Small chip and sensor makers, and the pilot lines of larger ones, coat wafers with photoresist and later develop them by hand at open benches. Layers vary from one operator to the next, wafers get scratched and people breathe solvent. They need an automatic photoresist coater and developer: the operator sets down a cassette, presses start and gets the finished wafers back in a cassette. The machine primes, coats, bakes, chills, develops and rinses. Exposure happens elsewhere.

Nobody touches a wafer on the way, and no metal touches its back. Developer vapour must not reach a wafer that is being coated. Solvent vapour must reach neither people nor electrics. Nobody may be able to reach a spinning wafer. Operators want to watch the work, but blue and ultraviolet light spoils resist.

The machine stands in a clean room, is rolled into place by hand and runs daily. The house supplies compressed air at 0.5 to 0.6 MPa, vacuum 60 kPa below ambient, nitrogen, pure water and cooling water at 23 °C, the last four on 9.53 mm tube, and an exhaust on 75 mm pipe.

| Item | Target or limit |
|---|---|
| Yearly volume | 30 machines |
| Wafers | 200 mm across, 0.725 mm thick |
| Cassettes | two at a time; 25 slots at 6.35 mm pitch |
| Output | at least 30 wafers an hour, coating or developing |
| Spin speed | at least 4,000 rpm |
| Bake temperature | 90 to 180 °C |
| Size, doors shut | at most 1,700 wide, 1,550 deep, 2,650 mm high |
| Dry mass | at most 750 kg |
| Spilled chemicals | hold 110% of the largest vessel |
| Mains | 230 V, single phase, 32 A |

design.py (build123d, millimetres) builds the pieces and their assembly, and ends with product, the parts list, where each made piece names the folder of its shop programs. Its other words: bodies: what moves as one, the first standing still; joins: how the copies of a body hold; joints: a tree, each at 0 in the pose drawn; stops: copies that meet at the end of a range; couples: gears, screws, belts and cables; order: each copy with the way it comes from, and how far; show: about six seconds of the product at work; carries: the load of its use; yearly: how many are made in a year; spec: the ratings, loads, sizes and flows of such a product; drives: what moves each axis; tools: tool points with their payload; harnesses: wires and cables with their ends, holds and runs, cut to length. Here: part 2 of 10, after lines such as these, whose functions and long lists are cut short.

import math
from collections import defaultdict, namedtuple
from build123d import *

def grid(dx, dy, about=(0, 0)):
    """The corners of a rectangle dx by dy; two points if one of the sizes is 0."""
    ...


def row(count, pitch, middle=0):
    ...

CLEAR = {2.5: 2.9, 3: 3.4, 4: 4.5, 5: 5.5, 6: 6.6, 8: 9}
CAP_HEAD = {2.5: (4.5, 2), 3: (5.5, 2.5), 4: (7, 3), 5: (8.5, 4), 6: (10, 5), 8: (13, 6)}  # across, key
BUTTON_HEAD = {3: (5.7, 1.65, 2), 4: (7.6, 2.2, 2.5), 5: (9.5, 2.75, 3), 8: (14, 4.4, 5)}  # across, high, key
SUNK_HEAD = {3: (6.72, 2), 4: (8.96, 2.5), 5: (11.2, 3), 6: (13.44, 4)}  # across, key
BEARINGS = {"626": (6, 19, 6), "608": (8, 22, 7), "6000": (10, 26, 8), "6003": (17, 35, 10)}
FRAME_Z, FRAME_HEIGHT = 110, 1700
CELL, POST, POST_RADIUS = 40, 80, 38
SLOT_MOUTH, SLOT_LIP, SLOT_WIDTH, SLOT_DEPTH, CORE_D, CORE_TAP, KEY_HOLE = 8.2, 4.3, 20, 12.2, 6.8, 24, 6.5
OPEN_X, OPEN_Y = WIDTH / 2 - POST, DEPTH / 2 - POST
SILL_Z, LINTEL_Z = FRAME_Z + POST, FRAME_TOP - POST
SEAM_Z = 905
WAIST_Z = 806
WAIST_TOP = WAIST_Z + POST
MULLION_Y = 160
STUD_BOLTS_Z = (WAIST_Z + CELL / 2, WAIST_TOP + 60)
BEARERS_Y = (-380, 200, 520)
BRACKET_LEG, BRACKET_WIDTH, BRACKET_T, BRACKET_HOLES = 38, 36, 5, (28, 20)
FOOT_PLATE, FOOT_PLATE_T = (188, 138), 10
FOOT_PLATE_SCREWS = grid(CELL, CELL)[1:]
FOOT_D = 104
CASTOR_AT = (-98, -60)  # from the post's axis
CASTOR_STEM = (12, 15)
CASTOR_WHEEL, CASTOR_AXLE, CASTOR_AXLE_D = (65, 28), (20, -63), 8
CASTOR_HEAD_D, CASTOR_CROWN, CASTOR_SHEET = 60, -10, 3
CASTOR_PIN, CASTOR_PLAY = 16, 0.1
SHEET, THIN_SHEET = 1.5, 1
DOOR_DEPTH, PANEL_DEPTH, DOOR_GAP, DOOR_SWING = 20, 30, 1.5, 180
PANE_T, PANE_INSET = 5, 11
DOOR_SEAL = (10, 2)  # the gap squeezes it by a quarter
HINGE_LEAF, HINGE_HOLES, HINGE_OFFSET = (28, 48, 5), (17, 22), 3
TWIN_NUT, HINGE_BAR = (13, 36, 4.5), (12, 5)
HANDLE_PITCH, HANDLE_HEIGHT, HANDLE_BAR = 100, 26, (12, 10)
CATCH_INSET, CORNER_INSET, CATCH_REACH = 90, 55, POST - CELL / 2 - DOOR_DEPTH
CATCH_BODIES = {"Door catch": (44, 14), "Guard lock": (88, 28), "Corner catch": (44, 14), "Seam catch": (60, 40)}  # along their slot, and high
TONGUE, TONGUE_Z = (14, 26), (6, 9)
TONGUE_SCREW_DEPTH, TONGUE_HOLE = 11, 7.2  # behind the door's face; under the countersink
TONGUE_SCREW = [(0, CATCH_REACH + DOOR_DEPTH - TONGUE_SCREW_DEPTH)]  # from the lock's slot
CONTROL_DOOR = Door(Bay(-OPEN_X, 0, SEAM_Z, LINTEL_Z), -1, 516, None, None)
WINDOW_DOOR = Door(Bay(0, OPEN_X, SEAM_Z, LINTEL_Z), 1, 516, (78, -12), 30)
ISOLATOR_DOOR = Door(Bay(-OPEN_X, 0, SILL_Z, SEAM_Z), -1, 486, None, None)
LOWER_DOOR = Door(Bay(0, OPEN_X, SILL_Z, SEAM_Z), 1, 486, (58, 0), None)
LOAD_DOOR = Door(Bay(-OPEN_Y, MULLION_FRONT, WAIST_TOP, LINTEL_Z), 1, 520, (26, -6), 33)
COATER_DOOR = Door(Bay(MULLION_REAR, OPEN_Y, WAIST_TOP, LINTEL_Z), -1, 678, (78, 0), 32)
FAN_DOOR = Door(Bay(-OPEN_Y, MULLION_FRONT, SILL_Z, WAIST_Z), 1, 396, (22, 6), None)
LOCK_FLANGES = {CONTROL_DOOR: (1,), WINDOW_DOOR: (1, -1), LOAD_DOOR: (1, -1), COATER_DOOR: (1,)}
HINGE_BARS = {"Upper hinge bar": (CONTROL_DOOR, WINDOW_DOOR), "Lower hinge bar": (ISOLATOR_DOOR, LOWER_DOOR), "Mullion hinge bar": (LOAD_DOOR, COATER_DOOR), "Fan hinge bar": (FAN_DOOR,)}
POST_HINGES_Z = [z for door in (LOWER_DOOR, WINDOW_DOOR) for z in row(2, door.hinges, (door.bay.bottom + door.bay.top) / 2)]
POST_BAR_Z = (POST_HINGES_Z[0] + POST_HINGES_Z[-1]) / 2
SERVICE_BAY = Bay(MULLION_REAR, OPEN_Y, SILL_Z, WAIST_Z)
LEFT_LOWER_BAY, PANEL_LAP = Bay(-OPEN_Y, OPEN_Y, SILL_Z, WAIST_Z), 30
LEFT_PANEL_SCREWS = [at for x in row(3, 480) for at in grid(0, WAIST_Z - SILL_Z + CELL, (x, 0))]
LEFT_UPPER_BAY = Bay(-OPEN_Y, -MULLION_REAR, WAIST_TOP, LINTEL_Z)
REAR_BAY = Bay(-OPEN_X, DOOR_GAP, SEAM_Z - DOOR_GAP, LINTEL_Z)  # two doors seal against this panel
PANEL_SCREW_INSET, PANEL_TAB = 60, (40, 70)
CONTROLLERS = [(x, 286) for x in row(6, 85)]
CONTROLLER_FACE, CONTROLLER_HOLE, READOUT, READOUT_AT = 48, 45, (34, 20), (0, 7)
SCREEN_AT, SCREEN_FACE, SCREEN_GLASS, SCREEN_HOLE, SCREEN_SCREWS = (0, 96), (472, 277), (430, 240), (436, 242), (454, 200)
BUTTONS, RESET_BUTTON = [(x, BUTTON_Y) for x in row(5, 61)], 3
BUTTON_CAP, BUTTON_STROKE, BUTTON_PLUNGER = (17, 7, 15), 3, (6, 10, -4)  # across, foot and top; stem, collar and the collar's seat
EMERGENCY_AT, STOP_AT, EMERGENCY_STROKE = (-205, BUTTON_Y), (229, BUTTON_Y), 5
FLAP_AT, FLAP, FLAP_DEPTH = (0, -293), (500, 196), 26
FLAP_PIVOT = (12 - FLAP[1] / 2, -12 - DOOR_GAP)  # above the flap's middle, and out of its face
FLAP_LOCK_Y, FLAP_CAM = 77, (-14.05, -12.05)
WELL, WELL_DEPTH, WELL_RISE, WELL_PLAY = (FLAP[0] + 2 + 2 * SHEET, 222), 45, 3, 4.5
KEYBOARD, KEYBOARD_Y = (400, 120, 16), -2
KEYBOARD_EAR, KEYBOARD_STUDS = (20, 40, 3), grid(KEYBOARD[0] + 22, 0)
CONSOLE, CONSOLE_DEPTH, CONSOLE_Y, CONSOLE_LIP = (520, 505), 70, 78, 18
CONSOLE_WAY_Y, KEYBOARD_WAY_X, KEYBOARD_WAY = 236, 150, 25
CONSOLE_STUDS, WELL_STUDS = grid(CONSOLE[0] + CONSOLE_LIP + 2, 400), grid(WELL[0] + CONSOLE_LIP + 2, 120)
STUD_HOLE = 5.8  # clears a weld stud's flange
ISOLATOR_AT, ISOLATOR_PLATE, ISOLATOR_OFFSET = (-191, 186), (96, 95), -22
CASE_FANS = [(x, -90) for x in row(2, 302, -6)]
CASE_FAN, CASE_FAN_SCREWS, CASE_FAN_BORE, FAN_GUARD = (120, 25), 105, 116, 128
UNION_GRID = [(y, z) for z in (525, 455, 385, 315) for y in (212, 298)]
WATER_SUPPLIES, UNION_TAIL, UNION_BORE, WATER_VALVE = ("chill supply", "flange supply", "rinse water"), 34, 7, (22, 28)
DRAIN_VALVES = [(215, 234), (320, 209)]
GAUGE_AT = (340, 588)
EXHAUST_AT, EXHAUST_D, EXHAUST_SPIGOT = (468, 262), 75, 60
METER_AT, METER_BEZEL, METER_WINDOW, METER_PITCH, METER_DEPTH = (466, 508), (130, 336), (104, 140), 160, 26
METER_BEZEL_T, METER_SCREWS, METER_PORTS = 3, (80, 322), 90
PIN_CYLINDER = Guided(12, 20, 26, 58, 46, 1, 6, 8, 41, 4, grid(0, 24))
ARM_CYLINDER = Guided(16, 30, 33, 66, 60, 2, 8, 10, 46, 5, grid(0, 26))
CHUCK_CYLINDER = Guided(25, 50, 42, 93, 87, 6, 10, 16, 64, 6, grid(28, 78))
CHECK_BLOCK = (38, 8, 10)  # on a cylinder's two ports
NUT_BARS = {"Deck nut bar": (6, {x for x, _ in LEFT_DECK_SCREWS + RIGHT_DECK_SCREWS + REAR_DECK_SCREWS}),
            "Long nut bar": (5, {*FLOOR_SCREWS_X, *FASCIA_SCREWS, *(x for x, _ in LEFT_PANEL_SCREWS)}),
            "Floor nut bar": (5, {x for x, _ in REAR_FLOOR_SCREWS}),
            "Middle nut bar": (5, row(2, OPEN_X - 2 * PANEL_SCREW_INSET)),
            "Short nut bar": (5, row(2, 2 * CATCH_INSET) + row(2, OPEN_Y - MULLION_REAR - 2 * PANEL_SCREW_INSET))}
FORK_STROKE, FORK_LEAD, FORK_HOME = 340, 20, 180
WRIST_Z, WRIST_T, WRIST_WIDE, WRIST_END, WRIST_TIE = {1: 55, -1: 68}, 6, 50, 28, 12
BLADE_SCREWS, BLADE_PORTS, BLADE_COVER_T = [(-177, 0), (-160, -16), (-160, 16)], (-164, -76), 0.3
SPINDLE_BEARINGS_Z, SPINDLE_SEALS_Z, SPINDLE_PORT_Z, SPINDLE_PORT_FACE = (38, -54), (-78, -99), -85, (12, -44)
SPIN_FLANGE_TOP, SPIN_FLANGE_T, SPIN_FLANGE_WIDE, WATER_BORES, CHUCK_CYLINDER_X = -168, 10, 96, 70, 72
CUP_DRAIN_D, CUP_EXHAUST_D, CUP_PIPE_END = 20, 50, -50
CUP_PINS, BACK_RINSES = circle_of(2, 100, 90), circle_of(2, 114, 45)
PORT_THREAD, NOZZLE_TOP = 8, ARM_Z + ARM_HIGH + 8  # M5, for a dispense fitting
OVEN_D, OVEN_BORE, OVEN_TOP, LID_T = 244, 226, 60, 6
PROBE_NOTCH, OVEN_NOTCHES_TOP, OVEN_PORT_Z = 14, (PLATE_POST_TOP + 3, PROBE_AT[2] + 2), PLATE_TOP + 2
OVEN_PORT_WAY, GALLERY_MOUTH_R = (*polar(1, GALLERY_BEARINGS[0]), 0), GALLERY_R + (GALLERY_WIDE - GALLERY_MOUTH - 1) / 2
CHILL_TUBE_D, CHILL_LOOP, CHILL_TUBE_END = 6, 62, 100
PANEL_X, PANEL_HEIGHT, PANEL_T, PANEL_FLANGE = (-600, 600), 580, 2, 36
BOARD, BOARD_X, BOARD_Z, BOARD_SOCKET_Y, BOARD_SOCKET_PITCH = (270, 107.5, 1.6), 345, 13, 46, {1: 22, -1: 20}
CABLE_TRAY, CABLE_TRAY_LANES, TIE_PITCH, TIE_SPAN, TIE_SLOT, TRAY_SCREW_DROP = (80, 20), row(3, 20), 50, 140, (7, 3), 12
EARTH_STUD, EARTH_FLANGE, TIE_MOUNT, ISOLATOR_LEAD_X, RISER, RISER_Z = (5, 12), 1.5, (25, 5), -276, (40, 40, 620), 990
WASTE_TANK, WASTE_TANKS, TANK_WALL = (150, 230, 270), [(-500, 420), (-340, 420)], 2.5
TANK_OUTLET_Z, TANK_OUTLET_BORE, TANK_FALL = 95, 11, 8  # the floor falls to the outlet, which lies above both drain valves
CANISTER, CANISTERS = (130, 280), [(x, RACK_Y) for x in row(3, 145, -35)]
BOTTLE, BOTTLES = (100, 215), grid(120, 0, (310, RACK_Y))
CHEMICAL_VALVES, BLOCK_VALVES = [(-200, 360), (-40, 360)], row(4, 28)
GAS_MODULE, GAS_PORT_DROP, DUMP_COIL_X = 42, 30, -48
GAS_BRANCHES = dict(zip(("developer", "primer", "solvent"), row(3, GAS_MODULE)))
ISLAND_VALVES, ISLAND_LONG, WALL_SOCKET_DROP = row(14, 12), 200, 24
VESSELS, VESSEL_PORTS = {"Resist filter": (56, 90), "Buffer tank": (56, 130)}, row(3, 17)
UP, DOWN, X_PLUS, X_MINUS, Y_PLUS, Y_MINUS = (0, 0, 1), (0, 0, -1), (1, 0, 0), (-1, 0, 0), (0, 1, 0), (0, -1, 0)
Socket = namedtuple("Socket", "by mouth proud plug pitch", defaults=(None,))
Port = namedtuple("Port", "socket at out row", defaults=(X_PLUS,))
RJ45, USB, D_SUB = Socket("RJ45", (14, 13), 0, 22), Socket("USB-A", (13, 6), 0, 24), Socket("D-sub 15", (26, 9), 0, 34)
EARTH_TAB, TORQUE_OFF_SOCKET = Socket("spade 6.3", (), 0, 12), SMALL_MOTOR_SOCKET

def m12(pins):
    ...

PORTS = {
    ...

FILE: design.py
    **{piece: {"plug": Port(m12(pins), (0, -WALL_SOCKET_DROP, 0), DOWN)} for piece, pins in (("Resist pump", 4), ("Buffer tank", 5), ("Chemical valves", 5))},
    "Vacuum valves": {"plug": Port(m12(12), (-60, -33, 14), X_MINUS, Y_PLUS)},
    "Valve island": {"plug": Port(D_SUB, (ISLAND_LONG / 2, -50, 14), X_PLUS, Y_PLUS)},
}


def nipple(at, out, pitch=None, along=None):
    """Where a hose goes onto a spigot or into a tapped port; with a pitch, two side by side."""
    return Port(Socket("fitting", (), 0, 0, pitch), at, out, along or (X_PLUS if out[2] else UP))


def push_in(d, at, out, pitch=None, along=None):
    return nipple(at, out, pitch, along)._replace(socket=Socket("fitting", (d,), 6, 0, pitch))


HOSE_PORTS = {
    **{piece: {"inside": nipple((0, 0, -UNION_TAIL), DOWN)} for piece in ("Bulkhead union", "Check union", "Air valve", "Drain valve")},
    "Water valve": {"inside": push_in(8, (0, 0, -WATER_VALVE[1]), DOWN)},
    "Pressure gauge": {"air": nipple((0, 0, -16), DOWN)},
    "Flow meter": {name: nipple((0, y, -16), DOWN) for name, y in zip(("inlet", "outlet"), row(2, METER_PORTS))},
    "Air regulator": {name: push_in(8, (k * GAS_MODULE, -GAS_PORT_DROP, 32), out) for name, k, out in (("inlet", 0.5, X_PLUS), ("outlet", -1.5, X_MINUS))},
    "Nitrogen manifold": {"inlet": push_in(8, (1.5 * GAS_MODULE, -GAS_PORT_DROP, 32), X_PLUS), **{name: push_in(6, (x, -GAS_PORT_DROP, 0), DOWN) for name, x in GAS_BRANCHES.items()}},
    "Valve island": {"supply": push_in(8, (92, -90, 14), Y_MINUS), "gauge": push_in(4, (ISLAND_LONG / 2, -18, 14), X_PLUS),
                     **{f"valve {k}": push_in(4, (x, -90, 14), Y_MINUS, 10) for k, x in enumerate(ISLAND_VALVES, 1)}},
    "Vacuum valves": {"inlet": push_in(8, (0, -56, 16), Y_MINUS), **{f"valve {k}": push_in(d, (x, -10, 16), Y_PLUS) for k, (x, d) in enumerate(zip(BLOCK_VALVES, (6, 6, 3, 3)), 1)}},
    "Chemical valves": {**{f"inlet {k}": push_in(6, (x, -56, 16), Y_MINUS) for k, x in enumerate(row(3, BLOCK_VALVES[-1]), 1)},  # the second feeds both middle valves
                        **{f"valve {k}": push_in(4, (x, -10, 16), Y_PLUS, 10 if k == 3 else None) for k, x in enumerate(BLOCK_VALVES, 1)}},
    "Resist pump": {name: push_in(6, (14 * side, -10, 48), Y_PLUS) for name, side in (("inlet", 1), ("outlet", -1))},
    **{piece: {name: push_in(6, (VESSEL_PORTS[k], -10, d / 2 + 4), Y_PLUS) for name, k in (("inlet", 2), ("outlet", 0))} for piece, (d, _) in VESSELS.items()},
    "Resist bottle": {"dip tube": push_in(6, (0, 0, BOTTLE[1]), UP)},
    "Canister": {name: push_in(6, (x, 0, CANISTER[1]), UP) for name, x in zip(("gas out", "dip tube", "gas in"), row(3, 24))},  # self-sealing
    "Waste tank": {"cup": nipple((-12, 60, WASTE_TANK[2] + 35), UP), "pot": nipple((17, 60, WASTE_TANK[2] + 35), UP), "outlet": nipple((0, -WASTE_TANK[1] / 2 - 18, TANK_OUTLET_Z), Y_MINUS)},
    "Pin cylinder body": {"air": push_in(4, (-9, PIN_CYLINDER.wide / 2 + CHECK_BLOCK[2], PIN_CYLINDER.long / 2), Y_PLUS, 10)},
    "Shutter cylinder body": {"air": push_in(4, (0, -ARM_CYLINDER.wide / 2 - CHECK_BLOCK[2], ARM_CYLINDER.long / 2), Y_MINUS, 10)},
    **{f"{name} cylinder body": {"air": push_in(4, (c.thick / 2 + CHECK_BLOCK[2], 0, c.long / 2), X_PLUS, 10)} for name, c in (("Arm", ARM_CYLINDER), ("Chuck", CHUCK_CYLINDER))},
    "Spindle housing": {"vacuum": nipple((SPINDLE_PORT_FACE[1], 0, SPINDLE_PORT_Z), X_MINUS)},
    "Spin motor flange": {name: nipple((x, SPIN_FLANGE_WIDE / 2, -SPIN_FLANGE_T / 2), Y_PLUS) for name, x in zip(("inner", "outer"), row(2, WATER_BORES))},
    "Chill tube": {name: nipple((CHILL_TUBE_END, side * CHILL_LOOP, 0), X_PLUS) for name, side in (("water", -1), ("link", 1))},
    "Priming ring": {"vapour": nipple((OVEN_PORT_WAY[0] * OVEN_D / 2, OVEN_PORT_WAY[1] * OVEN_D / 2, OVEN_PORT_Z), OVEN_PORT_WAY)},
    **{piece: {"inlet": nipple((0, 0, NOZZLE_TOP), UP)} for piece in ("Nozzle", "Edge nozzle", "Developer head top")},
    "Bowl": {f"rinse {k}": nipple((*at, 0), DOWN) for k, at in enumerate(BACK_RINSES, 1)},
    "Drain pipe": {"outlet": nipple((0, 0, CUP_PIPE_END), DOWN)},
    "Park pot": {"outlet": nipple((0, 0, -40), DOWN)},
    **{f"{word} fork wrist": {"vacuum": nipple((FORK_HOME + BLADE_PORTS[0], side * WRIST_WIDE / 2, WRIST_T / 2), (0, side, 0))} for word, side in (("Lower", 1), ("Upper", -1))},
}
# What joins a hose to a made piece: its thread or the pipe that it grips, the length of that, and its body.
Fitting = namedtuple("Fitting", "d deep bore flats long")
SCREW_IN_FITTINGS = {"Spindle fitting": Fitting(5, 4, 2.5, 9, 12), "Primer fitting": Fitting(5, 4, 2, 7, 10), "Dispense fitting": Fitting(5, 5, 2.5, 8, 10), "Wrist fitting": Fitting(3, 3, 1.2, 4.5, 6),
                     "Rinse fitting": Fitting(5, 5, 2.5, 8, 30)}  # its nut stands out under the deck
PIPE_UNIONS = {"Cup drain union": Fitting(CUP_DRAIN_D, 16, 16, 32, 22), "Pot drain union": Fitting(10, 12, 6, 19, 16), "Chill tube union": Fitting(CHILL_TUBE_D, 9, 4, 12, 11)}
HOSE_PORTS |= {piece: {"hose": nipple((0, 0, fitting.long), UP)} for piece, fitting in (SCREW_IN_FITTINGS | PIPE_UNIONS).items()}
PORTS = {piece: PORTS.get(piece, {}) | HOSE_PORTS.get(piece, {}) for piece in PORTS | HOSE_PORTS}


def loop_nets(loop, first, last):
    """Both channels of a safety loop, before one switch and behind another."""
    return [f"{loop}_{channel}{k}" for channel in "AB" for k in (first, last)]


# The interlock board's sockets from left to right, along its upper (1) and lower (-1) edge, with the net on each pin.
PERMISSIVES = ("LEAK", "DRIP", "WASTE1", "WASTE2", "EXHAUST", "AIR")
UPPER_DOORS = ("developer door", "control door", "front window door", "load door", "coater door", "rear window door")
LOWER_DOORS = ("waste door", "resist door", "fan door", "front lower door", "isolator door")
LOCK_NETS = ["UNLOCK", "LOCK_RETURN"]
BOARD_SOCKETS = {
    1: {"supply": ["+24V", "0V"], "dispense": ["+24V_CHEM", "0V"], "status": [f"{name}_OK" for name in PERMISSIVES] + ["READY"],
        "stops": loop_nets("STOP", 0, 2), "doors": loop_nets("DOOR", 0, 11) + LOCK_NETS,
        **{name.lower(): ["+24V_SENSE", "0V", name] for name in PERMISSIVES}},
    -1: {**{name: loop_nets("STOP", k, k + 1) for k, name in enumerate(("emergency stop", "stop button"))},
         **{name: loop_nets("DOOR", k, k + 1) + LOCK_NETS * (name in UPPER_DOORS) for k, name in enumerate(UPPER_DOORS + LOWER_DOORS)}},
}
BoardSocket = namedtuple("BoardSocket", "ref at nets")


def board_sockets():
    places = [(name, (x, side * BOARD_SOCKET_Y), nets) for side, edge in BOARD_SOCKETS.items() for (name, nets), x in zip(edge.items(), row(len(edge), BOARD_SOCKET_PITCH[side]))]
    return {name: BoardSocket(f"J{k}", at, nets) for k, (name, at, nets) in enumerate(places, 1)}


# ---------------------------------------------------------------- features
CUT = Mode.SUBTRACT
CENTRE = ((0, 0),)


def both(size):
    return -size / 2, size / 2


def across(axis, span):
    """The sketch plane of a feature that spans along axis; its coordinates are the other two, in x, y, z order."""
    return Plane.XZ.offset(-max(span)) if axis == "Y" else (Plane.YZ if axis == "X" else Plane.XY).offset(min(span))


def boss(d, span, at=CENTRE, axis="Z", mode=Mode.ADD):
    with BuildSketch(across(axis, span)) as outline:
        with Locations(*at):
            Circle(d / 2)
    extrude(outline.sketch, abs(span[1] - span[0]), mode=mode)


def holes(d, span, at=CENTRE, axis="Z"):
    boss(d, span, at, axis, CUT)


def pad(size, span, at=CENTRE, axis="Z", r=0, mode=Mode.ADD):
    with BuildSketch(across(axis, span)) as outline:
        with Locations(*at):
            RectangleRounded(*size, r) if r else Rectangle(*size)
    extrude(outline.sketch, abs(span[1] - span[0]), mode=mode)


def pocket(size, span, at=CENTRE, axis="Z", r=0):
    pad(size, span, at, axis, r, CUT)


def block(x, y, z, r=0, mode=Mode.ADD):
    pad((abs(x[1] - x[0]), abs(y[1] - y[0])), z, [(sum(x) / 2, sum(y) / 2)], r=r, mode=mode)


def hexagon(flats, span, mode=Mode.ADD):
    with BuildSketch(across("Z", span)) as outline:
        RegularPolygon(flats / 2, 6, major_radius=False)
    extrude(outline.sketch, abs(span[1] - span[0]), mode=mode)


def rounded_outline(plane, corners):
    """A closed sketch through corners (u, v) or (u, v, radius)."""
    with BuildSketch(plane) as outline:
        Polygon(*[corner[:2] for corner in corners], align=None)
        for u, v, radius in (corner for corner in corners if len(corner) == 3):
            fillet(outline.vertices().sort_by_distance((u, v, 0))[0], radius)
    return outline.sketch


def prism(corners, span, axis="Z", mode=Mode.ADD):
    plane = across(axis, span)
    extrude(rounded_outline(plane, corners), abs(span[1] - span[0]), dir=plane.z_dir, mode=mode)


def turned(corners, mode=Mode.ADD):
    """A profile of (radius, z) revolved about z."""
    revolve(rounded_outline(Plane.XZ, corners), Axis.Z, mode=mode)


def sunk_holes(d, face, back, at):
    """Holes for countersunk screws whose heads lie in the plane z = face."""
    with Locations(*[Pos(x, y, face) * Rot(0 if face > back else 180, 0, 0) for x, y in at]):
        CounterSinkHole(CLEAR[d] / 2, SUNK_HEAD[d][0] / 2, abs(face - back), 90)


def folded(path, t, span, axis, radius=None):
    """Sheet bent along path, which is one of its faces; the metal lies to the left of it. The inside radius is t unless given."""
    radius = radius or t
    points = [Vector(*p) for p in path]
    ways = [(b - a).normalized() for a, b in zip(points, points[1:])]
    near, far = [], []
    for point, before, after in zip(points, ways[:1] + ways, ways + ways[-1:]):
        turn = before.cross(after).Z
        other = point + Vector(0, 0, 1).cross(before + after) * (t / (1 + before.dot(after)))
        bend = ((), ()) if abs(turn) < 1e-6 else ((radius + t,), (radius,)) if turn > 0 else ((radius,), (radius + t,))
        near.append((point.X, point.Y, *bend[0]))
        far.append((other.X, other.Y, *bend[1]))
    prism(near + far[::-1], span, axis)


def pan(size, depth, t=SHEET, side_depth=None):
    """A tray with its outer face on z = 0 and four flanges toward -z, notched at the corners."""
    for half, length, deep, axis in ((size[0] / 2, size[1], depth, "Y"), (size[1] / 2, size[0], side_depth or depth, "X")):
        folded([(half, -deep), (half, 0), (-half, 0), (-half, -deep)], t, both(length - 5 * t), axis)


def hat(width, depth, lip, t, span):
    """A hat section along y, with its lips on z = 0 and its crown at -depth."""
    half = width / 2
    folded([(half + lip, 0), (half - t, 0), (half - t, t - depth), (t - half, t - depth), (t - half, 0), (-half - lip, 0)], t, span, "Y")


def hood(size, depth, lip, t):
    """A hat section with both ends folded up."""
    half = size[1] / 2
    hat(size[0], depth, lip, t, both(size[1] - 5 * t))
    folded([(-half, -1), (-half, -depth), (half, -depth), (half, -1)], t, both(size[0] - 5 * t), "X")


def sockets(piece):
    """The sockets, terminal mouths, lead exits and hose fittings of a bought unit."""
    for socket, at, out, along in PORTS.get(piece, {}).values():
        if socket is EARTH_TAB:
            pad((6.3, 0.8), (at[1] - 9, at[1]), [at[::2]], "Y")
        if not socket.mouth:
            continue
        with BuildSketch(Plane(at, along, out)) as mouth:
            if socket.by == "fitting":
                with Locations(*grid(socket.pitch or 0, 0)):
                    Circle(socket.mouth[0] / 2 + 1.9)
                    Circle(socket.mouth[0] / 2 - 0.5, mode=CUT)
            elif socket.pitch:
                with GridLocations(socket.pitch, 0, round(socket.mouth[0] / socket.pitch), 1):
                    Rectangle(socket.mouth[1], socket.mouth[1])
            else:
                Circle(socket.mouth[0] / 2) if socket.proud else Rectangle(*socket.mouth)
            if socket.proud and socket.plug:
                Circle(socket.mouth[0] / 2 - 1, mode=CUT)
                Circle(socket.mouth[0] / 2 - 2)
        extrude(mouth.sketch, socket.proud or -3, mode=Mode.ADD if socket.proud else CUT)


def tie_slots(piece, t):
    """Two slots wherever a bundle is tied to this piece."""
    for seat in TIE_SEATS[piece]:
        with BuildSketch(seat) as pair:
            with Locations(*grid(0, 12)):
                RectangleRounded(TIE_SLOT[0], TIE_SLOT[1] + (t > 3), 1.4 + (t > 3) / 2)
        extrude(pair.sketch, -t, mode=CUT)


def sleeve(outside, inside, span):
    with BuildPart() as part:
        boss(outside, span)
        holes(inside, span)
    return part.part


def slab(size, span, r=0):
    with BuildPart() as part:
        pad(size, span, r=r)
    return part.part


def seen_from(place, points):
    """Plan points of a module at place, in the coordinates that place is given in."""
    return [tuple((place * Pos(x, y)).position)[:2] for x, y in points]


# ---------------------------------------------------------------- standard parts
def make_cap_screw(d, length):
    head, key = CAP_HEAD[d]
    with BuildPart() as part:
        turned([(0, -length), (d / 2, -length), (d / 2, 0), (head / 2, 0), (head / 2, 0.9 * d), (head / 2 - 0.1 * d, d), (0, d)])
        hexagon(key, (0.45 * d, d), CUT)
    return part.part


def make_button_screw(d, length):
    head, high, key = BUTTON_HEAD[d]
    with BuildPart() as part:
        turned([(0, -length), (d / 2, -length), (d / 2, 0), (head / 2, 0), (head / 2, 0.25 * high), (0.65 * key, high), (0, high)])
        hexagon(key, (0.4 * high, high), CUT)
    return part.part


def make_countersunk_screw(d, length):
    head, key = SUNK_HEAD[d]
    with BuildPart() as part:
        turned([(0, -length), (d / 2, -length), (d / 2, (d - head) / 2), (head / 2, 0), (0, 0)])
        hexagon(key, (-0.44 * d, 0), CUT)
    return part.part


def make_set_screw(d, length):
    with BuildPart() as part:
        turned([(0, -length), (d / 2 - 0.5, -length), (d / 2, 0.5 - length), (d / 2, 0), (0, 0)])
        hexagon(d / 2, (-2, 0), CUT)
    return part.part


def make_tapping_screw(d, length):
    with BuildPart() as part:
        turned([(0, -length), (d / 2, d / 2 - length), (d / 2, 0), (0.95 * d, 0), (0.95 * d, 0.4 * d), (0.6 * d, 0.7 * d), (0, 0.7 * d)])
        pocket((d, 0.8), (0.3 * d, 0.7 * d))
        pocket((0.8, d), (0.3 * d, 0.7 * d))
    return part.part


def make_nut(d, flats, high):
    with BuildPart() as part:
        hexagon(flats, (0, high))
        holes(d, (0, high))
    return part.part


def make_clinch_nut():
    with BuildPart() as part:
        turned([(2.5, -0.9), (3.2, -0.9), (3.2, 0), (4.35, 0), (4.35, 2), (2.5, 2)])
    return part.part


def make_pin(d, length):
    with BuildPart() as part:
        boss(d, (0, length))
        chamfer(part.edges().filter_by(GeomType.CIRCLE), d / 10)
    return part.part


def make_bearing_ring(number, inner):
    bore, outside, width = BEARINGS[number]
    race = bore + 0.32 * (outside - bore)
    return sleeve(race, bore, (0, width)) if inner else sleeve(outside, race + 0.1, (0, width))


def make_hammer_nut(d):
    """Passes the slot's mouth, and is turned a quarter to lie behind its lips."""
    with BuildPart() as part:
        turned([(0, 0), (9, 0), (9, -2.5), (7, -5), (0, -5)])
        pocket((20, 6), (-5, 0), grid(0, 14))
        holes(d, (-5, 0))
    return part.part


def make_twin_nut():
    with BuildPart() as part:
        pad(TWIN_NUT[:2], (-TWIN_NUT[2], 0))
        holes(5, (-TWIN_NUT[2], 0), grid(0, HINGE_HOLES[1]))
    return part.part


def hose_nut(fitting):
    """A spanner hexagon, and the cap nut that squeezes the hose."""
    hexagon(fitting.flats, (0, fitting.long / 4))
    boss(0.8 * fitting.flats, (0, fitting.long))
    hexagon(fitting.flats, (0.4 * fitting.long, 0.9 * fitting.long))
    holes(fitting.bore, (-fitting.deep, fitting.long))


def make_screw_in_fitting(piece):
    fitting = SCREW_IN_FITTINGS[piece]
    with BuildPart() as part:
        boss(fitting.d, (-fitting.deep, 0))
        hose_nut(fitting)
    return part.part


def make_pipe_union(piece):
    """The pipe ends on z = 0, and a second nut closes a ferrule on it."""
    fitting = PIPE_UNIONS[piece]
    with BuildPart() as part:
        boss(0.8 * fitting.flats, (-fitting.deep, 0))
        hexagon(fitting.flats, (1 - fitting.deep, -2))
        hose_nut(fitting)
        holes(fitting.d - 0.08, (-fitting.deep, 0))
    return part.part


# ---------------------------------------------------------------- frame
def cores(nx, ny):
    return [(x, y) for x in row(nx, CELL) for y in row(ny, CELL)]


def profile(nx, ny, length, round_corner=False):
    """Slotted aluminium section of nx by ny cells, along z and centred on the origin."""
    flank = [(SLOT_MOUTH / 2, 1), (SLOT_MOUTH / 2, -SLOT_LIP), (SLOT_WIDTH / 2, -SLOT_LIP), (SLOT_WIDTH / 2, -7), (4.8, -SLOT_DEPTH)]
    slots = [Pos(x, s * ny * CELL / 2) * Rot(0, 0, 90 - 90 * s) for x in row(nx, CELL) for s in (-1, 1)]
    slots += [Pos(s * nx * CELL / 2, y) * Rot(0, 0, -90 * s) for y in row(ny, CELL) for s in (-1, 1)]
    with BuildSketch(Plane.XY.offset(-length / 2)) as section:
        Rectangle(nx * CELL, ny * CELL)
        corners = section.vertices().sort_by(Axis((0, 0, 0), (1, 1, 0)))
        fillet(corners[:3], 2)
        fillet(section.vertices().sort_by_distance(corners[3])[0], POST_RADIUS if round_corner else 2)
        with Locations(*[s for s in slots if not (round_corner and s.position.X > 0 and s.position.Y > 0)]):
            Polygon(*flank[::-1], *[(-x, y) for x, y in flank], align=None, mode=CUT)
        with Locations(*cores(nx, ny)):
            Circle(CORE_D / 2, mode=CUT)
        if nx > 1:
            Rectangle(14, ny * CELL - 7, mode=CUT)
        if ny > 1:
            Rectangle(nx * CELL - 7, 14, mode=CUT)
        if nx > 1 and ny > 1:
            Rectangle(28, 28, mode=CUT)
    extrude(section.sketch, length)


def tapped_ends(length, at, ends=(-1, 1)):
    for end in ends:
        holes(8, (end * length / 2, end * (length / 2 - CORE_TAP)), at)


def corner_post(hand):
    """The round corner lies toward +x, +y. Key holes in the outer slots reach the rails' core screws."""
    middle = FRAME_Z + FRAME_HEIGHT / 2
    rails = [(-CELL / 2, z - middle) for level in (FRAME_Z, LINTEL_Z) for z in row(2, CELL, level + CELL)]
    deck_rail = [(-CELL / 2, z - middle) for z in row(2, CELL, WAIST_Z + CELL)]
    with BuildPart() as part:
        profile(2, 2, FRAME_HEIGHT, round_corner=True)
        tapped_ends(FRAME_HEIGHT, FOOT_PLATE_SCREWS, (-1,))
        holes(KEY_HOLE, both(POST), rails + (deck_rail if hand > 0 else []), "X")
        holes(KEY_HOLE, both(POST), rails + (deck_rail if hand < 0 else []), "Y")
    return part.part


def make_right_hand_post():
    return corner_post(1)


def make_left_hand_post():
    return corner_post(-1)


def make_cross_rail():
    """Rails lie with their y upward and their -x toward the inside of the cabinet."""
    with BuildPart() as part:
        profile(2, 2, 2 * OPEN_X)
        tapped_ends(2 * OPEN_X, grid(0, CELL, (-CELL / 2, 0)))
    return part.part


def make_side_rail():
    """Drilled alike toward both ends, so that one piece serves left and right, top and bottom."""
    with BuildPart() as part:
        profile(2, 2, 2 * OPEN_Y)
        tapped_ends(2 * OPEN_Y, grid(0, CELL, (-CELL / 2, 0)))
        holes(KEY_HOLE, both(POST), grid(CELL, 2 * MULLION_Y), "Y")
        holes(KEY_HOLE, both(POST), [(-CELL / 2, s * y) for y in BEARERS_Y for s in (-1, 1)] + grid(CELL, 2 * MULLION_Y), "X")
    return part.part


def make_waist_rail():
    with BuildPart() as part:
        profile(1, 2, 2 * OPEN_Y)
        holes(KEY_HOLE, both(POST), [(0, MULLION_Y)], "Y")
        holes(6, both(CELL), [(STUD_BOLTS_Z[0] - WAIST_Z - CELL, MULLION_Y)], "X")  # for the partition stud's bolt
    return part.part


def make_deck_rail():
    with BuildPart() as part:
        profile(1, 2, 2 * OPEN_X)
        tapped_ends(2 * OPEN_X, cores(1, 2))
    return part.part


def make_partition_rail():
    return make_deck_rail()


def light_member(length):
    profile(1, 1, length)
    tapped_ends(length, CENTRE)


def make_upper_mullion():
    with BuildPart() as part:
        light_member(LINTEL_Z - WAIST_TOP)
        holes(6, both(CELL), [(0, STUD_BOLTS_Z[1] - (WAIST_TOP + LINTEL_Z) / 2)], "X")  # for the partition stud's bolt
    return part.part


def make_lower_mullion():
    with BuildPart() as part:
        light_member(WAIST_Z - SILL_Z)
    return part.part


def make_partition_stud():
    with BuildPart() as part:
        light_member(LINTEL_Z - SILL_Z)
        with Locations(*[Pos(-CELL / 2, 0, z - (LINTEL_Z + SILL_Z) / 2) * Rot(0, -90, 0) for z in STUD_BOLTS_Z]):
            CounterSinkHole(CLEAR[6] / 2, SUNK_HEAD[6][0] / 2, CELL, 90)
    return part.part


def make_floor_bearer():
    with BuildPart() as part:
        light_member(2 * OPEN_X)
    return part.part


def make_frame_bracket():
    leg, t = BRACKET_LEG, BRACKET_T
    with BuildPart() as part:
        prism([(0, 0), (leg, 0), (leg, t), (t, leg), (0, leg)], both(BRACKET_WIDTH), "Y")
        block((t, leg), both(BRACKET_WIDTH - 8), (t, leg), mode=CUT)
        holes(CLEAR[6], (0, t), [(BRACKET_HOLES[0], 0)])
        holes(CLEAR[6], (0, t), [(0, BRACKET_HOLES[1])], "X")
    return part.part


def nut_bar(piece, overhang=15):
    """Lies along y, behind the lips of a slot."""
    (wide, t), (d, places) = HINGE_BAR, NUT_BARS[piece]
    with BuildPart() as part:
        pad((wide, 2 * (max(places) + overhang)), (-t, 0))
        holes(d, (-t, 0), [(0, y) for y in sorted(places)])
    return part.part


def make_deck_nut_bar():
    return nut_bar("Deck nut bar")


def make_long_nut_bar():
    return nut_bar("Long nut bar")


def make_floor_nut_bar():
    return nut_bar("Floor nut bar", overhang=12)


def make_middle_nut_bar():
    return nut_bar("Middle nut bar")


def make_short_nut_bar():
    return nut_bar("Short nut bar")


def make_foot_plate():
    x, y = POST / 2 - FOOT_PLATE[0], POST / 2 - FOOT_PLATE[1]
    through = both(FOOT_PLATE_T)
    with BuildPart() as part:
        prism([(x, y, 5), (POST / 2, y, 5), (POST / 2, POST / 2, POST_RADIUS), (x, POST / 2, 5)], through)
        holes(16, through)
        holes(CLEAR[8], through, FOOT_PLATE_SCREWS)
        holes(CASTOR_STEM[0], through, [CASTOR_AT])
    return part.part


def make_levelling_foot():
    r = FOOT_D / 2
    with BuildPart() as part:
        turned([(0, 4), (r, 4), (r, 17, 5), (16, 30), (8, 31), (8, 150), (0, 150)])
        hexagon(22, (30, 46))
    return part.part


def make_foot_pad():
    with BuildPart() as part:
        boss(FOOT_D - 6, (0, 4))
    return part.part


def make_castor_stem():
    """The king pin, whose two ball races take the fork's crown between them."""
    rim, pin, upper, lower = CASTOR_HEAD_D / 2 - 1, CASTOR_PIN / 2, CASTOR_CROWN + CASTOR_PLAY / 2, CASTOR_CROWN - CASTOR_SHEET - CASTOR_PLAY / 2
    with BuildPart() as part:
        turned([(0, lower - 4), (20, lower - 4, 3), (20, lower), (pin, lower), (pin, upper), (rim, upper), (rim, -5, 3), (0, -5)])
        hexagon(22, (-5, 0))
        boss(CASTOR_STEM[0], (0, CASTOR_STEM[1]))
    return part.part


def castor_horn(inset):
    """Round at the crown, and drawn in to the wheel's width below it."""
    rim, half, top = CASTOR_HEAD_D / 2 - inset, CASTOR_WHEEL[1] / 2 + 2 + CASTOR_SHEET - inset, CASTOR_CROWN - inset
    with BuildPart() as part:
        turned([(0, top), (rim, top, 5 - inset), (rim, -20), (half - 2, -38), (0, -38)])
        prism([(1 - rim, -half, half - 1), (40, -half), (40, half), (1 - rim, half, half - 1)], (-80, top - 8))
    return part.part


def make_castor_fork():
    """A pressed horn, closed at the back; its legs sweep to round noses at the axle bolt."""
    (x, z), rim, wide = CASTOR_AXLE, CASTOR_HEAD_D / 2 + 1, CASTOR_WHEEL[1] + 4 + 2 * CASTOR_SHEET
    with BuildPart() as part:
        add(castor_horn(0))
        add(castor_horn(CASTOR_SHEET), mode=CUT)
        prism([(-rim, 0), (-rim, z - 5, 32), (x + 23, z - 16, 11), (x - 18, -36, 12), (x + 4, -21), (rim, -17), (rim, 0)], both(2 * rim), "Y", Mode.INTERSECT)
        boss(CASTOR_AXLE_D, both(wide + 14), [CASTOR_AXLE], "Y")
        with BuildSketch(Plane.XZ.offset(wide / 2), Plane.XZ.offset(-wide / 2 - 5)) as ends:
            with Locations(CASTOR_AXLE):
                RegularPolygon(6.5, 6, major_radius=False)
        extrude(ends.sketch, 5)
    return part.part


def make_castor_wheel():
    """A crowned tread on a dished web."""
    r, half, bore = CASTOR_WHEEL[0] / 2, CASTOR_WHEEL[1] / 2, (CASTOR_AXLE_D + CASTOR_PLAY) / 2
    side = [(bore, half + 2 - CASTOR_PLAY), (9, half + 2 - CASTOR_PLAY), (11, half - 3), (r - 11, half - 3), (r - 9, half), (r, half, 7)]
    with BuildPart() as part:
        turned([(u, -v, *radius) for u, v, *radius in side] + side[::-1])
    return part.part


# ---------------------------------------------------------------- doors and panels
def bay_size(bay, less=0):
    return bay.right - bay.left - less, bay.top - bay.bottom - less


def bay_middle(bay):
    return (bay.left + bay.right) / 2, (bay.bottom + bay.top) / 2


def hinge_points(door):
    return grid(0, door.hinges, (door.side * (bay_size(door.bay)[0] / 2 + HINGE_OFFSET), 0))


def handle_middle(door):
    return door.side * (door.handle[0] - bay_size(door.bay)[0] / 2), door.handle[1]


def tongue_seats(door):
    """On the outside of the flanges, where the door's seal covers the screw."""
    x, y = -door.side * (bay_size(door.bay)[0] / 2 - CATCH_INSET), bay_size(door.bay, 2 * DOOR_GAP)[1] / 2
    return [Plane((x, s * y, -TONGUE_SCREW_DEPTH), X_PLUS, (0, s, 0)) for s in LOCK_FLANGES.get(door, ())]


def door_pan(door):
    pan(bay_size(door.bay, 2 * DOOR_GAP), DOOR_DEPTH)
    for seat in tongue_seats(door):
        with Locations(seat):
            CounterSinkHole(TONGUE_HOLE / 2, SUNK_HEAD[4][0] / 2, SHEET, 90)
    holes(CLEAR[5], (-SHEET, 0), [p for x, y in hinge_points(door) for p in grid(0, HINGE_HOLES[1], (x - door.side * HINGE_HOLES[0], y))])
    if door.handle:
        holes(CLEAR[4], (-SHEET, 0), grid(0, HANDLE_PITCH, handle_middle(door)))
    if door.margin:
        pocket(bay_size(door.bay, 2 * door.margin), (-SHEET, 0), r=2)


def piece_for(door, table):
    return next(piece for piece, doors in table.items() if door in doors)

def door_pane(door):
    """Bonded behind the window, and cut back along the hinge bar."""
    size, bar_x = bay_size(door.bay, 2 * PANE_INSET), hinge_points(door)[0][0] - door.side * HINGE_HOLES[0]
    with BuildPart() as part:
        pad(size, (-PANE_T, 0), r=4)
        pocket((HINGE_BAR[0] + 3, hinge_bar_length(piece_for(door, HINGE_BARS)) + 6), (-PANE_T, 0), [(bar_x, 0)], r=3)
        holes(5, (-PANE_T, 0), grid(0, HANDLE_PITCH, handle_middle(door)))
    return part.part


def make_door_seal(door):
    """A strip round the pan's flanges; it shuts the gap to the frame or to the next door."""
    (wide, thick), front = DOOR_SEAL, -2 * SHEET
    with BuildPart() as part:
        pad(bay_size(door.bay, 2 * (DOOR_GAP - thick)), (front - wide, front), r=2 * thick)
        pocket(bay_size(door.bay, 2 * DOOR_GAP), (front - wide, front), r=thick)
    return part.part


def make_control_door():
    through = (-SHEET, 0)
    with BuildPart() as part:
        door_pan(CONTROL_DOOR)
        pocket((CONTROLLER_HOLE, CONTROLLER_HOLE), through, CONTROLLERS)
        pocket(SCREEN_HOLE, through, [SCREEN_AT], r=2)
        holes(CLEAR[4], through, grid(*SCREEN_SCREWS, SCREEN_AT))
        holes(16.2, through, BUTTONS)
        holes(22.3, through, [EMERGENCY_AT, STOP_AT])
        pocket((FLAP[0] + 2 * DOOR_GAP, FLAP[1] + 2 * DOOR_GAP), through, [FLAP_AT])
    return part.part


def make_window_door():
    with BuildPart() as part:
        door_pan(WINDOW_DOOR)
    return part.part


def make_isolator_door():
    with BuildPart() as part:
        door_pan(ISOLATOR_DOOR)
        holes(22.3, (-SHEET, 0), [ISOLATOR_AT])
    return part.part


def make_lower_door():
    with BuildPart() as part:
        door_pan(LOWER_DOOR)
    return part.part


def make_load_door():
    with BuildPart() as part:
        door_pan(LOAD_DOOR)
    return part.part


def make_coater_door():
    with BuildPart() as part:
        door_pan(COATER_DOOR)
    return part.part


def make_fan_door():
    with BuildPart() as part:
        door_pan(FAN_DOOR)
        holes(CASE_FAN_BORE, (-SHEET, 0), CASE_FANS)
        holes(CLEAR[4], (-SHEET, 0), [p for fan in CASE_FANS for p in grid(CASE_FAN_SCREWS, CASE_FAN_SCREWS, fan)])
    return part.part


def make_window_pane():
    return door_pane(WINDOW_DOOR)


def make_load_pane():
    return door_pane(LOAD_DOOR)


def make_coater_pane():
    return door_pane(COATER_DOOR)


def panel_size(bay):
    """A panel between two rails is as high as its opening."""
    width, height = bay_size(bay)
    return width - DOOR_GAP, height - DOOR_GAP * (bay is REAR_BAY)


def panel_bar(bay):
    return "Middle nut bar" if bay is REAR_BAY else "Short nut bar"


def panel_screws(bay):
    """One near each corner: its place on the outside of a flange, and the way into the pan."""
    (width, height), (left, right) = panel_size(bay), NUT_BARS[panel_bar(bay)][1][-2:]
    bottom = [((x, -height / 2, -CELL / 2), Y_PLUS) for x in (left, right)]
    if bay is REAR_BAY:
        return bottom + [((-width / 2, height / 2 - PANEL_SCREW_INSET, -CELL / 2), X_PLUS), ((right, height / 2, CELL / 2 - POST), Y_MINUS)]
    return bottom + [((x, height / 2, -CELL / 2), Y_MINUS) for x in (left, right)]


def fixed_pan(bay):
    pan(panel_size(bay), PANEL_DEPTH)
    for at, way in panel_screws(bay):
        if at[2] < -PANEL_DEPTH:
            pad((PANEL_TAB[0], SHEET), (-PANEL_TAB[1], -PANEL_DEPTH), [(at[0], at[1] - SHEET / 2)])
        with Locations(Plane(at, z_dir=way)):
            Cylinder(CLEAR[5] / 2, 4 * SHEET, mode=CUT)


def on_service_panel(*points):
    u, v = bay_middle(SERVICE_BAY)
    return [(y - u + DOOR_GAP / 2, z - v) for y, z in points]


def make_service_panel():
    through = (-SHEET, 0)
    with BuildPart() as part:
        fixed_pan(SERVICE_BAY)
        holes(20.5, through, on_service_panel(*UNION_GRID, *DRAIN_VALVES, GAUGE_AT))
        holes(EXHAUST_D + 0.5, through, on_service_panel(EXHAUST_AT))
        pocket(METER_WINDOW, through, on_service_panel(*grid(0, METER_PITCH, METER_AT)), r=2)
        holes(CLEAR[3], through, on_service_panel(*grid(*METER_SCREWS, METER_AT)))
    return part.part


def make_left_lower_panel():
    """Screwed on from outside: the developer's drain, duct and drives are reached behind it. Only the dry bay has louvres."""
    with BuildPart() as part:
        pad([size + 2 * PANEL_LAP for size in bay_size(LEFT_LOWER_BAY, 0)], (0, PANEL_T), r=6)
        holes(CLEAR[5], (0, PANEL_T), LEFT_PANEL_SCREWS)
        pocket((120, 6), (0, PANEL_T), [(x, y) for x in row(3, 140, 215) for y in row(8, 16, -120)], r=2.5)
    return part.part


def make_left_upper_panel():
    with BuildPart() as part:
        fixed_pan(LEFT_UPPER_BAY)
    return part.part


def make_rear_panel():
    """Its corner at the doors' seam bears on the seam catch, and is screwed by a tab to the deck rail."""
    width, height = panel_size(REAR_BAY)
    with BuildPart() as part:
        fixed_pan(REAR_BAY)
        pocket([size + 6 for size in CATCH_BODIES["Seam catch"]], (-PANEL_DEPTH, -DOOR_DEPTH), [(width / 2, height / 2)])
    return part.part


def make_panel_spacer():
    return sleeve(20, CLEAR[5], (0, SEAM_Z - WAIST_TOP))


def make_hinge_frame_leaf():
    """The pin lies along y, one leaf thickness above the frame."""
    wide, high, t = HINGE_LEAF
    with BuildPart() as part:
        block((-wide, -1), both(high), (0, t), r=3)
        boss(2 * t - 0.4, both(high), [(0, t)], "Y")
        block((-t - 0.3, t), both(high / 2), (0, 3 * t), mode=CUT)
        boss(4, both(high), [(0, t)], "Y")
        sunk_holes(5, t, 0, grid(0, HINGE_HOLES[1], (-HINGE_HOLES[0], 0)))
    return part.part


def make_hinge_door_leaf():
    wide, high, t = HINGE_LEAF
    with BuildPart() as part:
        block((t + 0.3, wide), both(high), (0, t), r=3)
        block((0, 2 * t), both(high / 2 - 0.1), (1, t))
        boss(2 * t - 0.4, both(high / 2 - 0.1), [(0, t)], "Y")
        holes(4.1, both(high), [(0, t)], "Y")
        sunk_holes(5, t, 0, grid(0, HINGE_HOLES[1], (HINGE_HOLES[0], 0)))
    return part.part


def hinge_bar_length(piece):
    return max(door.hinges for door in HINGE_BARS[piece]) + HINGE_LEAF[1]


def hinge_bar(piece):
    """Lies along y, and is tapped for both hinges of each door that it serves."""
    (wide, t), pitches = HINGE_BAR, {door.hinges for door in HINGE_BARS[piece]}
    with BuildPart() as part:
        pad((wide, hinge_bar_length(piece)), (-t, 0))
        holes(5, (-t, 0), [p for pitch in pitches for hinge in grid(0, pitch) for p in grid(0, HINGE_HOLES[1], hinge)])
    return part.part


def make_upper_hinge_bar():
    return hinge_bar("Upper hinge bar")


def make_lower_hinge_bar():
    return hinge_bar("Lower hinge bar")


def make_mullion_hinge_bar():
    return hinge_bar("Mullion hinge bar")


def make_fan_hinge_bar():
    return hinge_bar("Fan hinge bar")


def make_post_hinge_bar():
    """Lies along y in a post's slot, and is tapped for the hinges of the lower and the upper door."""
    wide, t = HINGE_BAR
    with BuildPart() as part:
        pad((wide, POST_HINGES_Z[-1] - POST_HINGES_Z[0] + HINGE_LEAF[1]), (-t, 0))
        holes(5, (-t, 0), [p for z in POST_HINGES_Z for p in grid(0, HINGE_HOLES[1], (0, z - POST_BAR_Z))])
    return part.part


def make_door_handle():
    wide, thick = HANDLE_BAR
    end = (HANDLE_PITCH + thick) / 2
    with BuildPart() as part:
        folded([(end, 0), (end, HANDLE_HEIGHT), (-end, HANDLE_HEIGHT), (-end, 0)], thick, both(wide), "X", 2)
        pocket((HANDLE_PITCH - thick, 2 * HANDLE_HEIGHT - 12), both(wide), axis="X", r=4)
        holes(4, (0, 13), grid(0, HANDLE_PITCH))
    return part.part


def catch_body(piece):
    """Stands on an inner slot, which runs along x; its face, toward +y, stops the door's flange."""
    long, high = CATCH_BODIES[piece]
    block(both(long), (-12, CATCH_REACH), (0, high), r=2)


def make_door_switch(piece):
    """Two keys in the slot keep it from turning. A guard lock has a mouth for the door's tongue, and a release for a triangular key."""
    long, high = CATCH_BODIES[piece]
    with BuildPart() as part:
        catch_body(piece)
        pad((8, 8), (-2, 0), grid(long - 12, 0))
        holes(CLEAR[5], (0, 6))
        holes(10, (6, high))
        if piece == "Guard lock":
            pocket((TONGUE[0] + 14, 2 * TONGUE[1] + 4), (TONGUE_Z[0] - 1.5, TONGUE_Z[1] + 1.5), [(0, CATCH_REACH)])
            holes(9, (high - 3, high), [(-28, 14)])
        sockets(piece)
    return part.part


def make_door_actuator(tongue):
    """Lies in the fold of the pan, which keeps it from turning, opposite its switch. A tongue's foot is tapped for a screw through the flange."""
    flange, face = DOOR_GAP + SHEET, CATCH_REACH + DOOR_DEPTH - SHEET
    with BuildPart() as part:
        prism([(CATCH_REACH + 1, flange), (face, flange, 2), (face, PANE_INSET - 0.5), (CATCH_REACH + 1, PANE_INSET - 0.5)], both(40), "X")
        if tongue:
            block(both(TONGUE[0]), (CATCH_REACH - TONGUE[1], face - 4), TONGUE_Z, r=3)
            pocket((7, 7), TONGUE_Z, [(0, CATCH_REACH - TONGUE[1] + 9)])
            holes(4, (flange, PANE_INSET), TONGUE_SCREW)
            holes(TONGUE_HOLE, (flange, flange + 1), TONGUE_SCREW)
    return part.part


def make_plain_catch(piece):
    """Its hammer foot is turned a quarter, and clamps the slot's lips."""
    with BuildPart() as part:
        turned([(0, -SLOT_LIP), (9, -SLOT_LIP), (9, -SLOT_LIP - 2.5), (0, -SLOT_LIP - 2.5)])
        pocket((6, 20), (-SLOT_DEPTH, 0), grid(14, 0))
        boss(8, (-SLOT_LIP, 0))
        catch_body(piece)
    return part.part


# ---------------------------------------------------------------- controls
def make_temperature_controller():
    """Two spring catches on its case snap in behind the door's sheet."""
    case = CONTROLLER_HOLE / 2 - 0.1
    with BuildPart() as part:
        pad((CONTROLLER_FACE, CONTROLLER_FACE), (0, 8), r=2)
        pad((2 * case, 2 * case), (-60, 0))
        for s in (-1, 1):
            pocket((6, 12), (-20, -0.5), [(s * case, 0)])
            prism([(s * case, -21), (s * case, -8), (s * (case + 0.7), -SHEET), (s * (case - 1.2), -SHEET), (s * (case - 1.2), -21)][::s], both(10), "Y")
        pocket(READOUT, (7, 8), [READOUT_AT])
        pad((7, 5), (8, 8.6), [(x, -15) for x in row(4, 10)])
        sockets("Temperature controller")
    return part.part


def make_touch_screen():
    with BuildPart() as part:
        pad(SCREEN_FACE, (0, 8), r=4)
        chamfer(part.edges().group_by(Axis.Z)[-1], 1.5)
        pocket(SCREEN_GLASS, (6, 8))
        pad((SCREEN_HOLE[0] - 2, SCREEN_HOLE[1] - 2), (-48, 0), r=4)
        holes(4, (0, 6), grid(*SCREEN_SCREWS))
        sockets("Touch screen")
    return part.part


def make_button_body():
    """The cap slides in the bezel; the contact block's spring holds the plunger's collar against its seat."""
    (cap, stem, collar), floor, seat = (d / 2 + 0.05 for d in (BUTTON_CAP[0], *BUTTON_PLUNGER[:2])), BUTTON_CAP[1] - BUTTON_STROKE, BUTTON_PLUNGER[2]
    with BuildPart() as part:
        turned([(0, -32), (7, -32), (7, -14), (8, -14), (8, 0), (11, 0), (11, 6), (9.5, 8), (cap, 8), (cap, floor), (stem, floor), (stem, seat), (collar, seat),
                (collar, seat - 2 - BUTTON_STROKE), (0, seat - 2 - BUTTON_STROKE)])
        sockets("Button body")
    return part.part


def make_button_cap():
    (d, foot, top), (stem, collar, seat) = BUTTON_CAP, BUTTON_PLUNGER
    with BuildPart() as part:
        turned([(0, seat - 2), (collar / 2, seat - 2), (collar / 2, seat), (stem / 2, seat), (stem / 2, foot), (d / 2, foot), (d / 2, top, 2), (0, top)])
    return part.part


def make_stop_switch():
    with BuildPart() as part:
        turned([(0, -45), (10, -45), (10, -16), (11, -16), (11, 0), (17, 0), (17, 12), (14, 16), (5.05, 16), (5.05, 8), (7.05, 8), (7.05, 5 - EMERGENCY_STROKE), (0, 5 - EMERGENCY_STROKE)])
        sockets("Stop switch")
    return part.part


def make_stop_mushroom():
    with BuildPart() as part:
        turned([(0, 5), (7, 5), (7, 8), (5, 8), (5, 22), (12, 22), (19, 27), (19, 37, 4), (0, 39)])
    return part.part


def make_emergency_guard():
    with BuildPart() as part:
        turned([(11.2, 0), (42, 0), (45, 44), (42, 44), (39, 2), (11.2, 2)])
        pocket((100, 20), (0, 44), grid(0, 82))
    return part.part


def make_keyboard_flap():
    with BuildPart() as part:
        pan(FLAP, FLAP_DEPTH, side_depth=10)
        holes(6.4, both(FLAP[0]), [FLAP_PIVOT], "X")
        holes(12.2, (-SHEET, 0), [(0, FLAP_LOCK_Y)])
    return part.part


def make_keyboard_well():
    """The cheeks carry the flap's pivots, and slotted lips set its gap; the lock's cam turns into the slit in the top."""
    with BuildPart() as part:
        hood(WELL, WELL_DEPTH, CONSOLE_LIP, SHEET)
        pocket((STUD_HOLE, STUD_HOLE + 2 * WELL_PLAY), (-SHEET, 0), WELL_STUDS, r=2.5)
        holes(5.2, both(WELL[0]), [(FLAP_PIVOT[0] - WELL_RISE, FLAP_PIVOT[1] + SHEET)], "X")
        pocket((56, 2.4), (0, WELL[1]), [(0, sum(FLAP_CAM) / 2 + SHEET)], "Y")
        holes(KEYBOARD_WAY, (0, WELL[1]), [(KEYBOARD_WAY_X, -WELL_DEPTH / 2)], "Y")
        tie_slots("Keyboard well", SHEET)
    return part.part


def make_keyboard():
    with BuildPart() as part:
        pad(KEYBOARD[:2], (0, KEYBOARD[2] - 2), r=6)
        pad((16, 16), (KEYBOARD[2] - 2, KEYBOARD[2]), [(x, y) for x in row(14, 19, -50) for y in row(5, 20)])
        pocket((75, 60), (KEYBOARD[2] - 3, KEYBOARD[2]), [(145, 0)], r=4)
        block((100, 120), (-KEYBOARD[1] / 2 - 8, 0), (4, 12))
        pad((KEYBOARD[0] + 2 * KEYBOARD_EAR[0], KEYBOARD_EAR[1]), (0, KEYBOARD_EAR[2]), r=5)
        holes(STUD_HOLE, (0, KEYBOARD_EAR[2]), KEYBOARD_STUDS)
        sockets("Keyboard")
    return part.part


def make_flap_lock_barrel():
    with BuildPart() as part:
        turned([(4.05, -12), (6, -12), (6, 0), (8, 0), (7, 2), (4.05, 2)])
    return part.part


def make_flap_lock_plug():
    with BuildPart() as part:
        turned([(0, FLAP_CAM[1]), (4, FLAP_CAM[1]), (4, 2.05), (5, 2.05), (5, 3), (0, 3)])
        pad((5, 5), FLAP_CAM)
        holes(3, (FLAP_CAM[0], -6))
        pocket((1.5, 6), (-2, 3))
    return part.part


def make_flap_lock_cam():
    with BuildPart() as part:
        block(both(12), (-7, WELL_RISE + WELL[1] / 2 + 2.5 - FLAP_LOCK_Y), FLAP_CAM, r=3)
        pocket((5, 5), FLAP_CAM)
    return part.part


def make_console_cover():
    with BuildPart() as part:
        hood(CONSOLE, CONSOLE_DEPTH, CONSOLE_LIP, THIN_SHEET)
        holes(STUD_HOLE, (-THIN_SHEET, 0), CONSOLE_STUDS)
        holes(KEYBOARD_WAY, (-CONSOLE[1], 0), [(KEYBOARD_WAY_X, -WELL_DEPTH / 2)], "Y")
        pocket((90, 46), (-CONSOLE[0] / 2, THIN_SHEET - CONSOLE[0] / 2), [(CONSOLE_WAY_Y - CONSOLE_Y - 15, -CONSOLE_DEPTH / 2)], "X", 15)
    return part.part


def make_earth_stud():
    with BuildPart() as part:
        boss(12, (0, EARTH_FLANGE))
        boss(EARTH_STUD[0], (0, EARTH_STUD[1]))
    return part.part


def make_weld_stud():  # ISO 13918 PT
    with BuildPart() as part:
        boss(5.5, (0, 0.8))
        boss(4, (0, 8))
    return part.part


def make_isolator_plate():
    with BuildPart() as part:
        pad(ISOLATOR_PLATE, (0, 5), [(ISOLATOR_OFFSET, 0)], r=4)
        boss(22, (-16, 0))
        holes(8.1, (-16, 5))
    return part.part


def make_isolator_legend():
    with BuildPart() as part:
        pad((ISOLATOR_PLATE[0] - 4, 62), (5, 6.5), [(ISOLATOR_OFFSET, 0)], r=2)
        holes(12, (5, 6.5))
    return part.part


def make_isolator_knob():
    with BuildPart() as part:
        turned([(0, -19), (6, -19), (6, -16.05), (4, -16.05), (4, 6.6), (31, 6.6), (30, 14, 2), (0, 14)])
        pad((16, 60), (14, 28), r=6)
    return part.part


def make_isolator_switch():
    with BuildPart() as part:
        pad((56, 70), (-62, 0), r=3)
        holes(22, (-22, 0))
        pocket((44, 12), (-62, -44), grid(0, 58))
        sockets("Isolator switch")
    return part.part
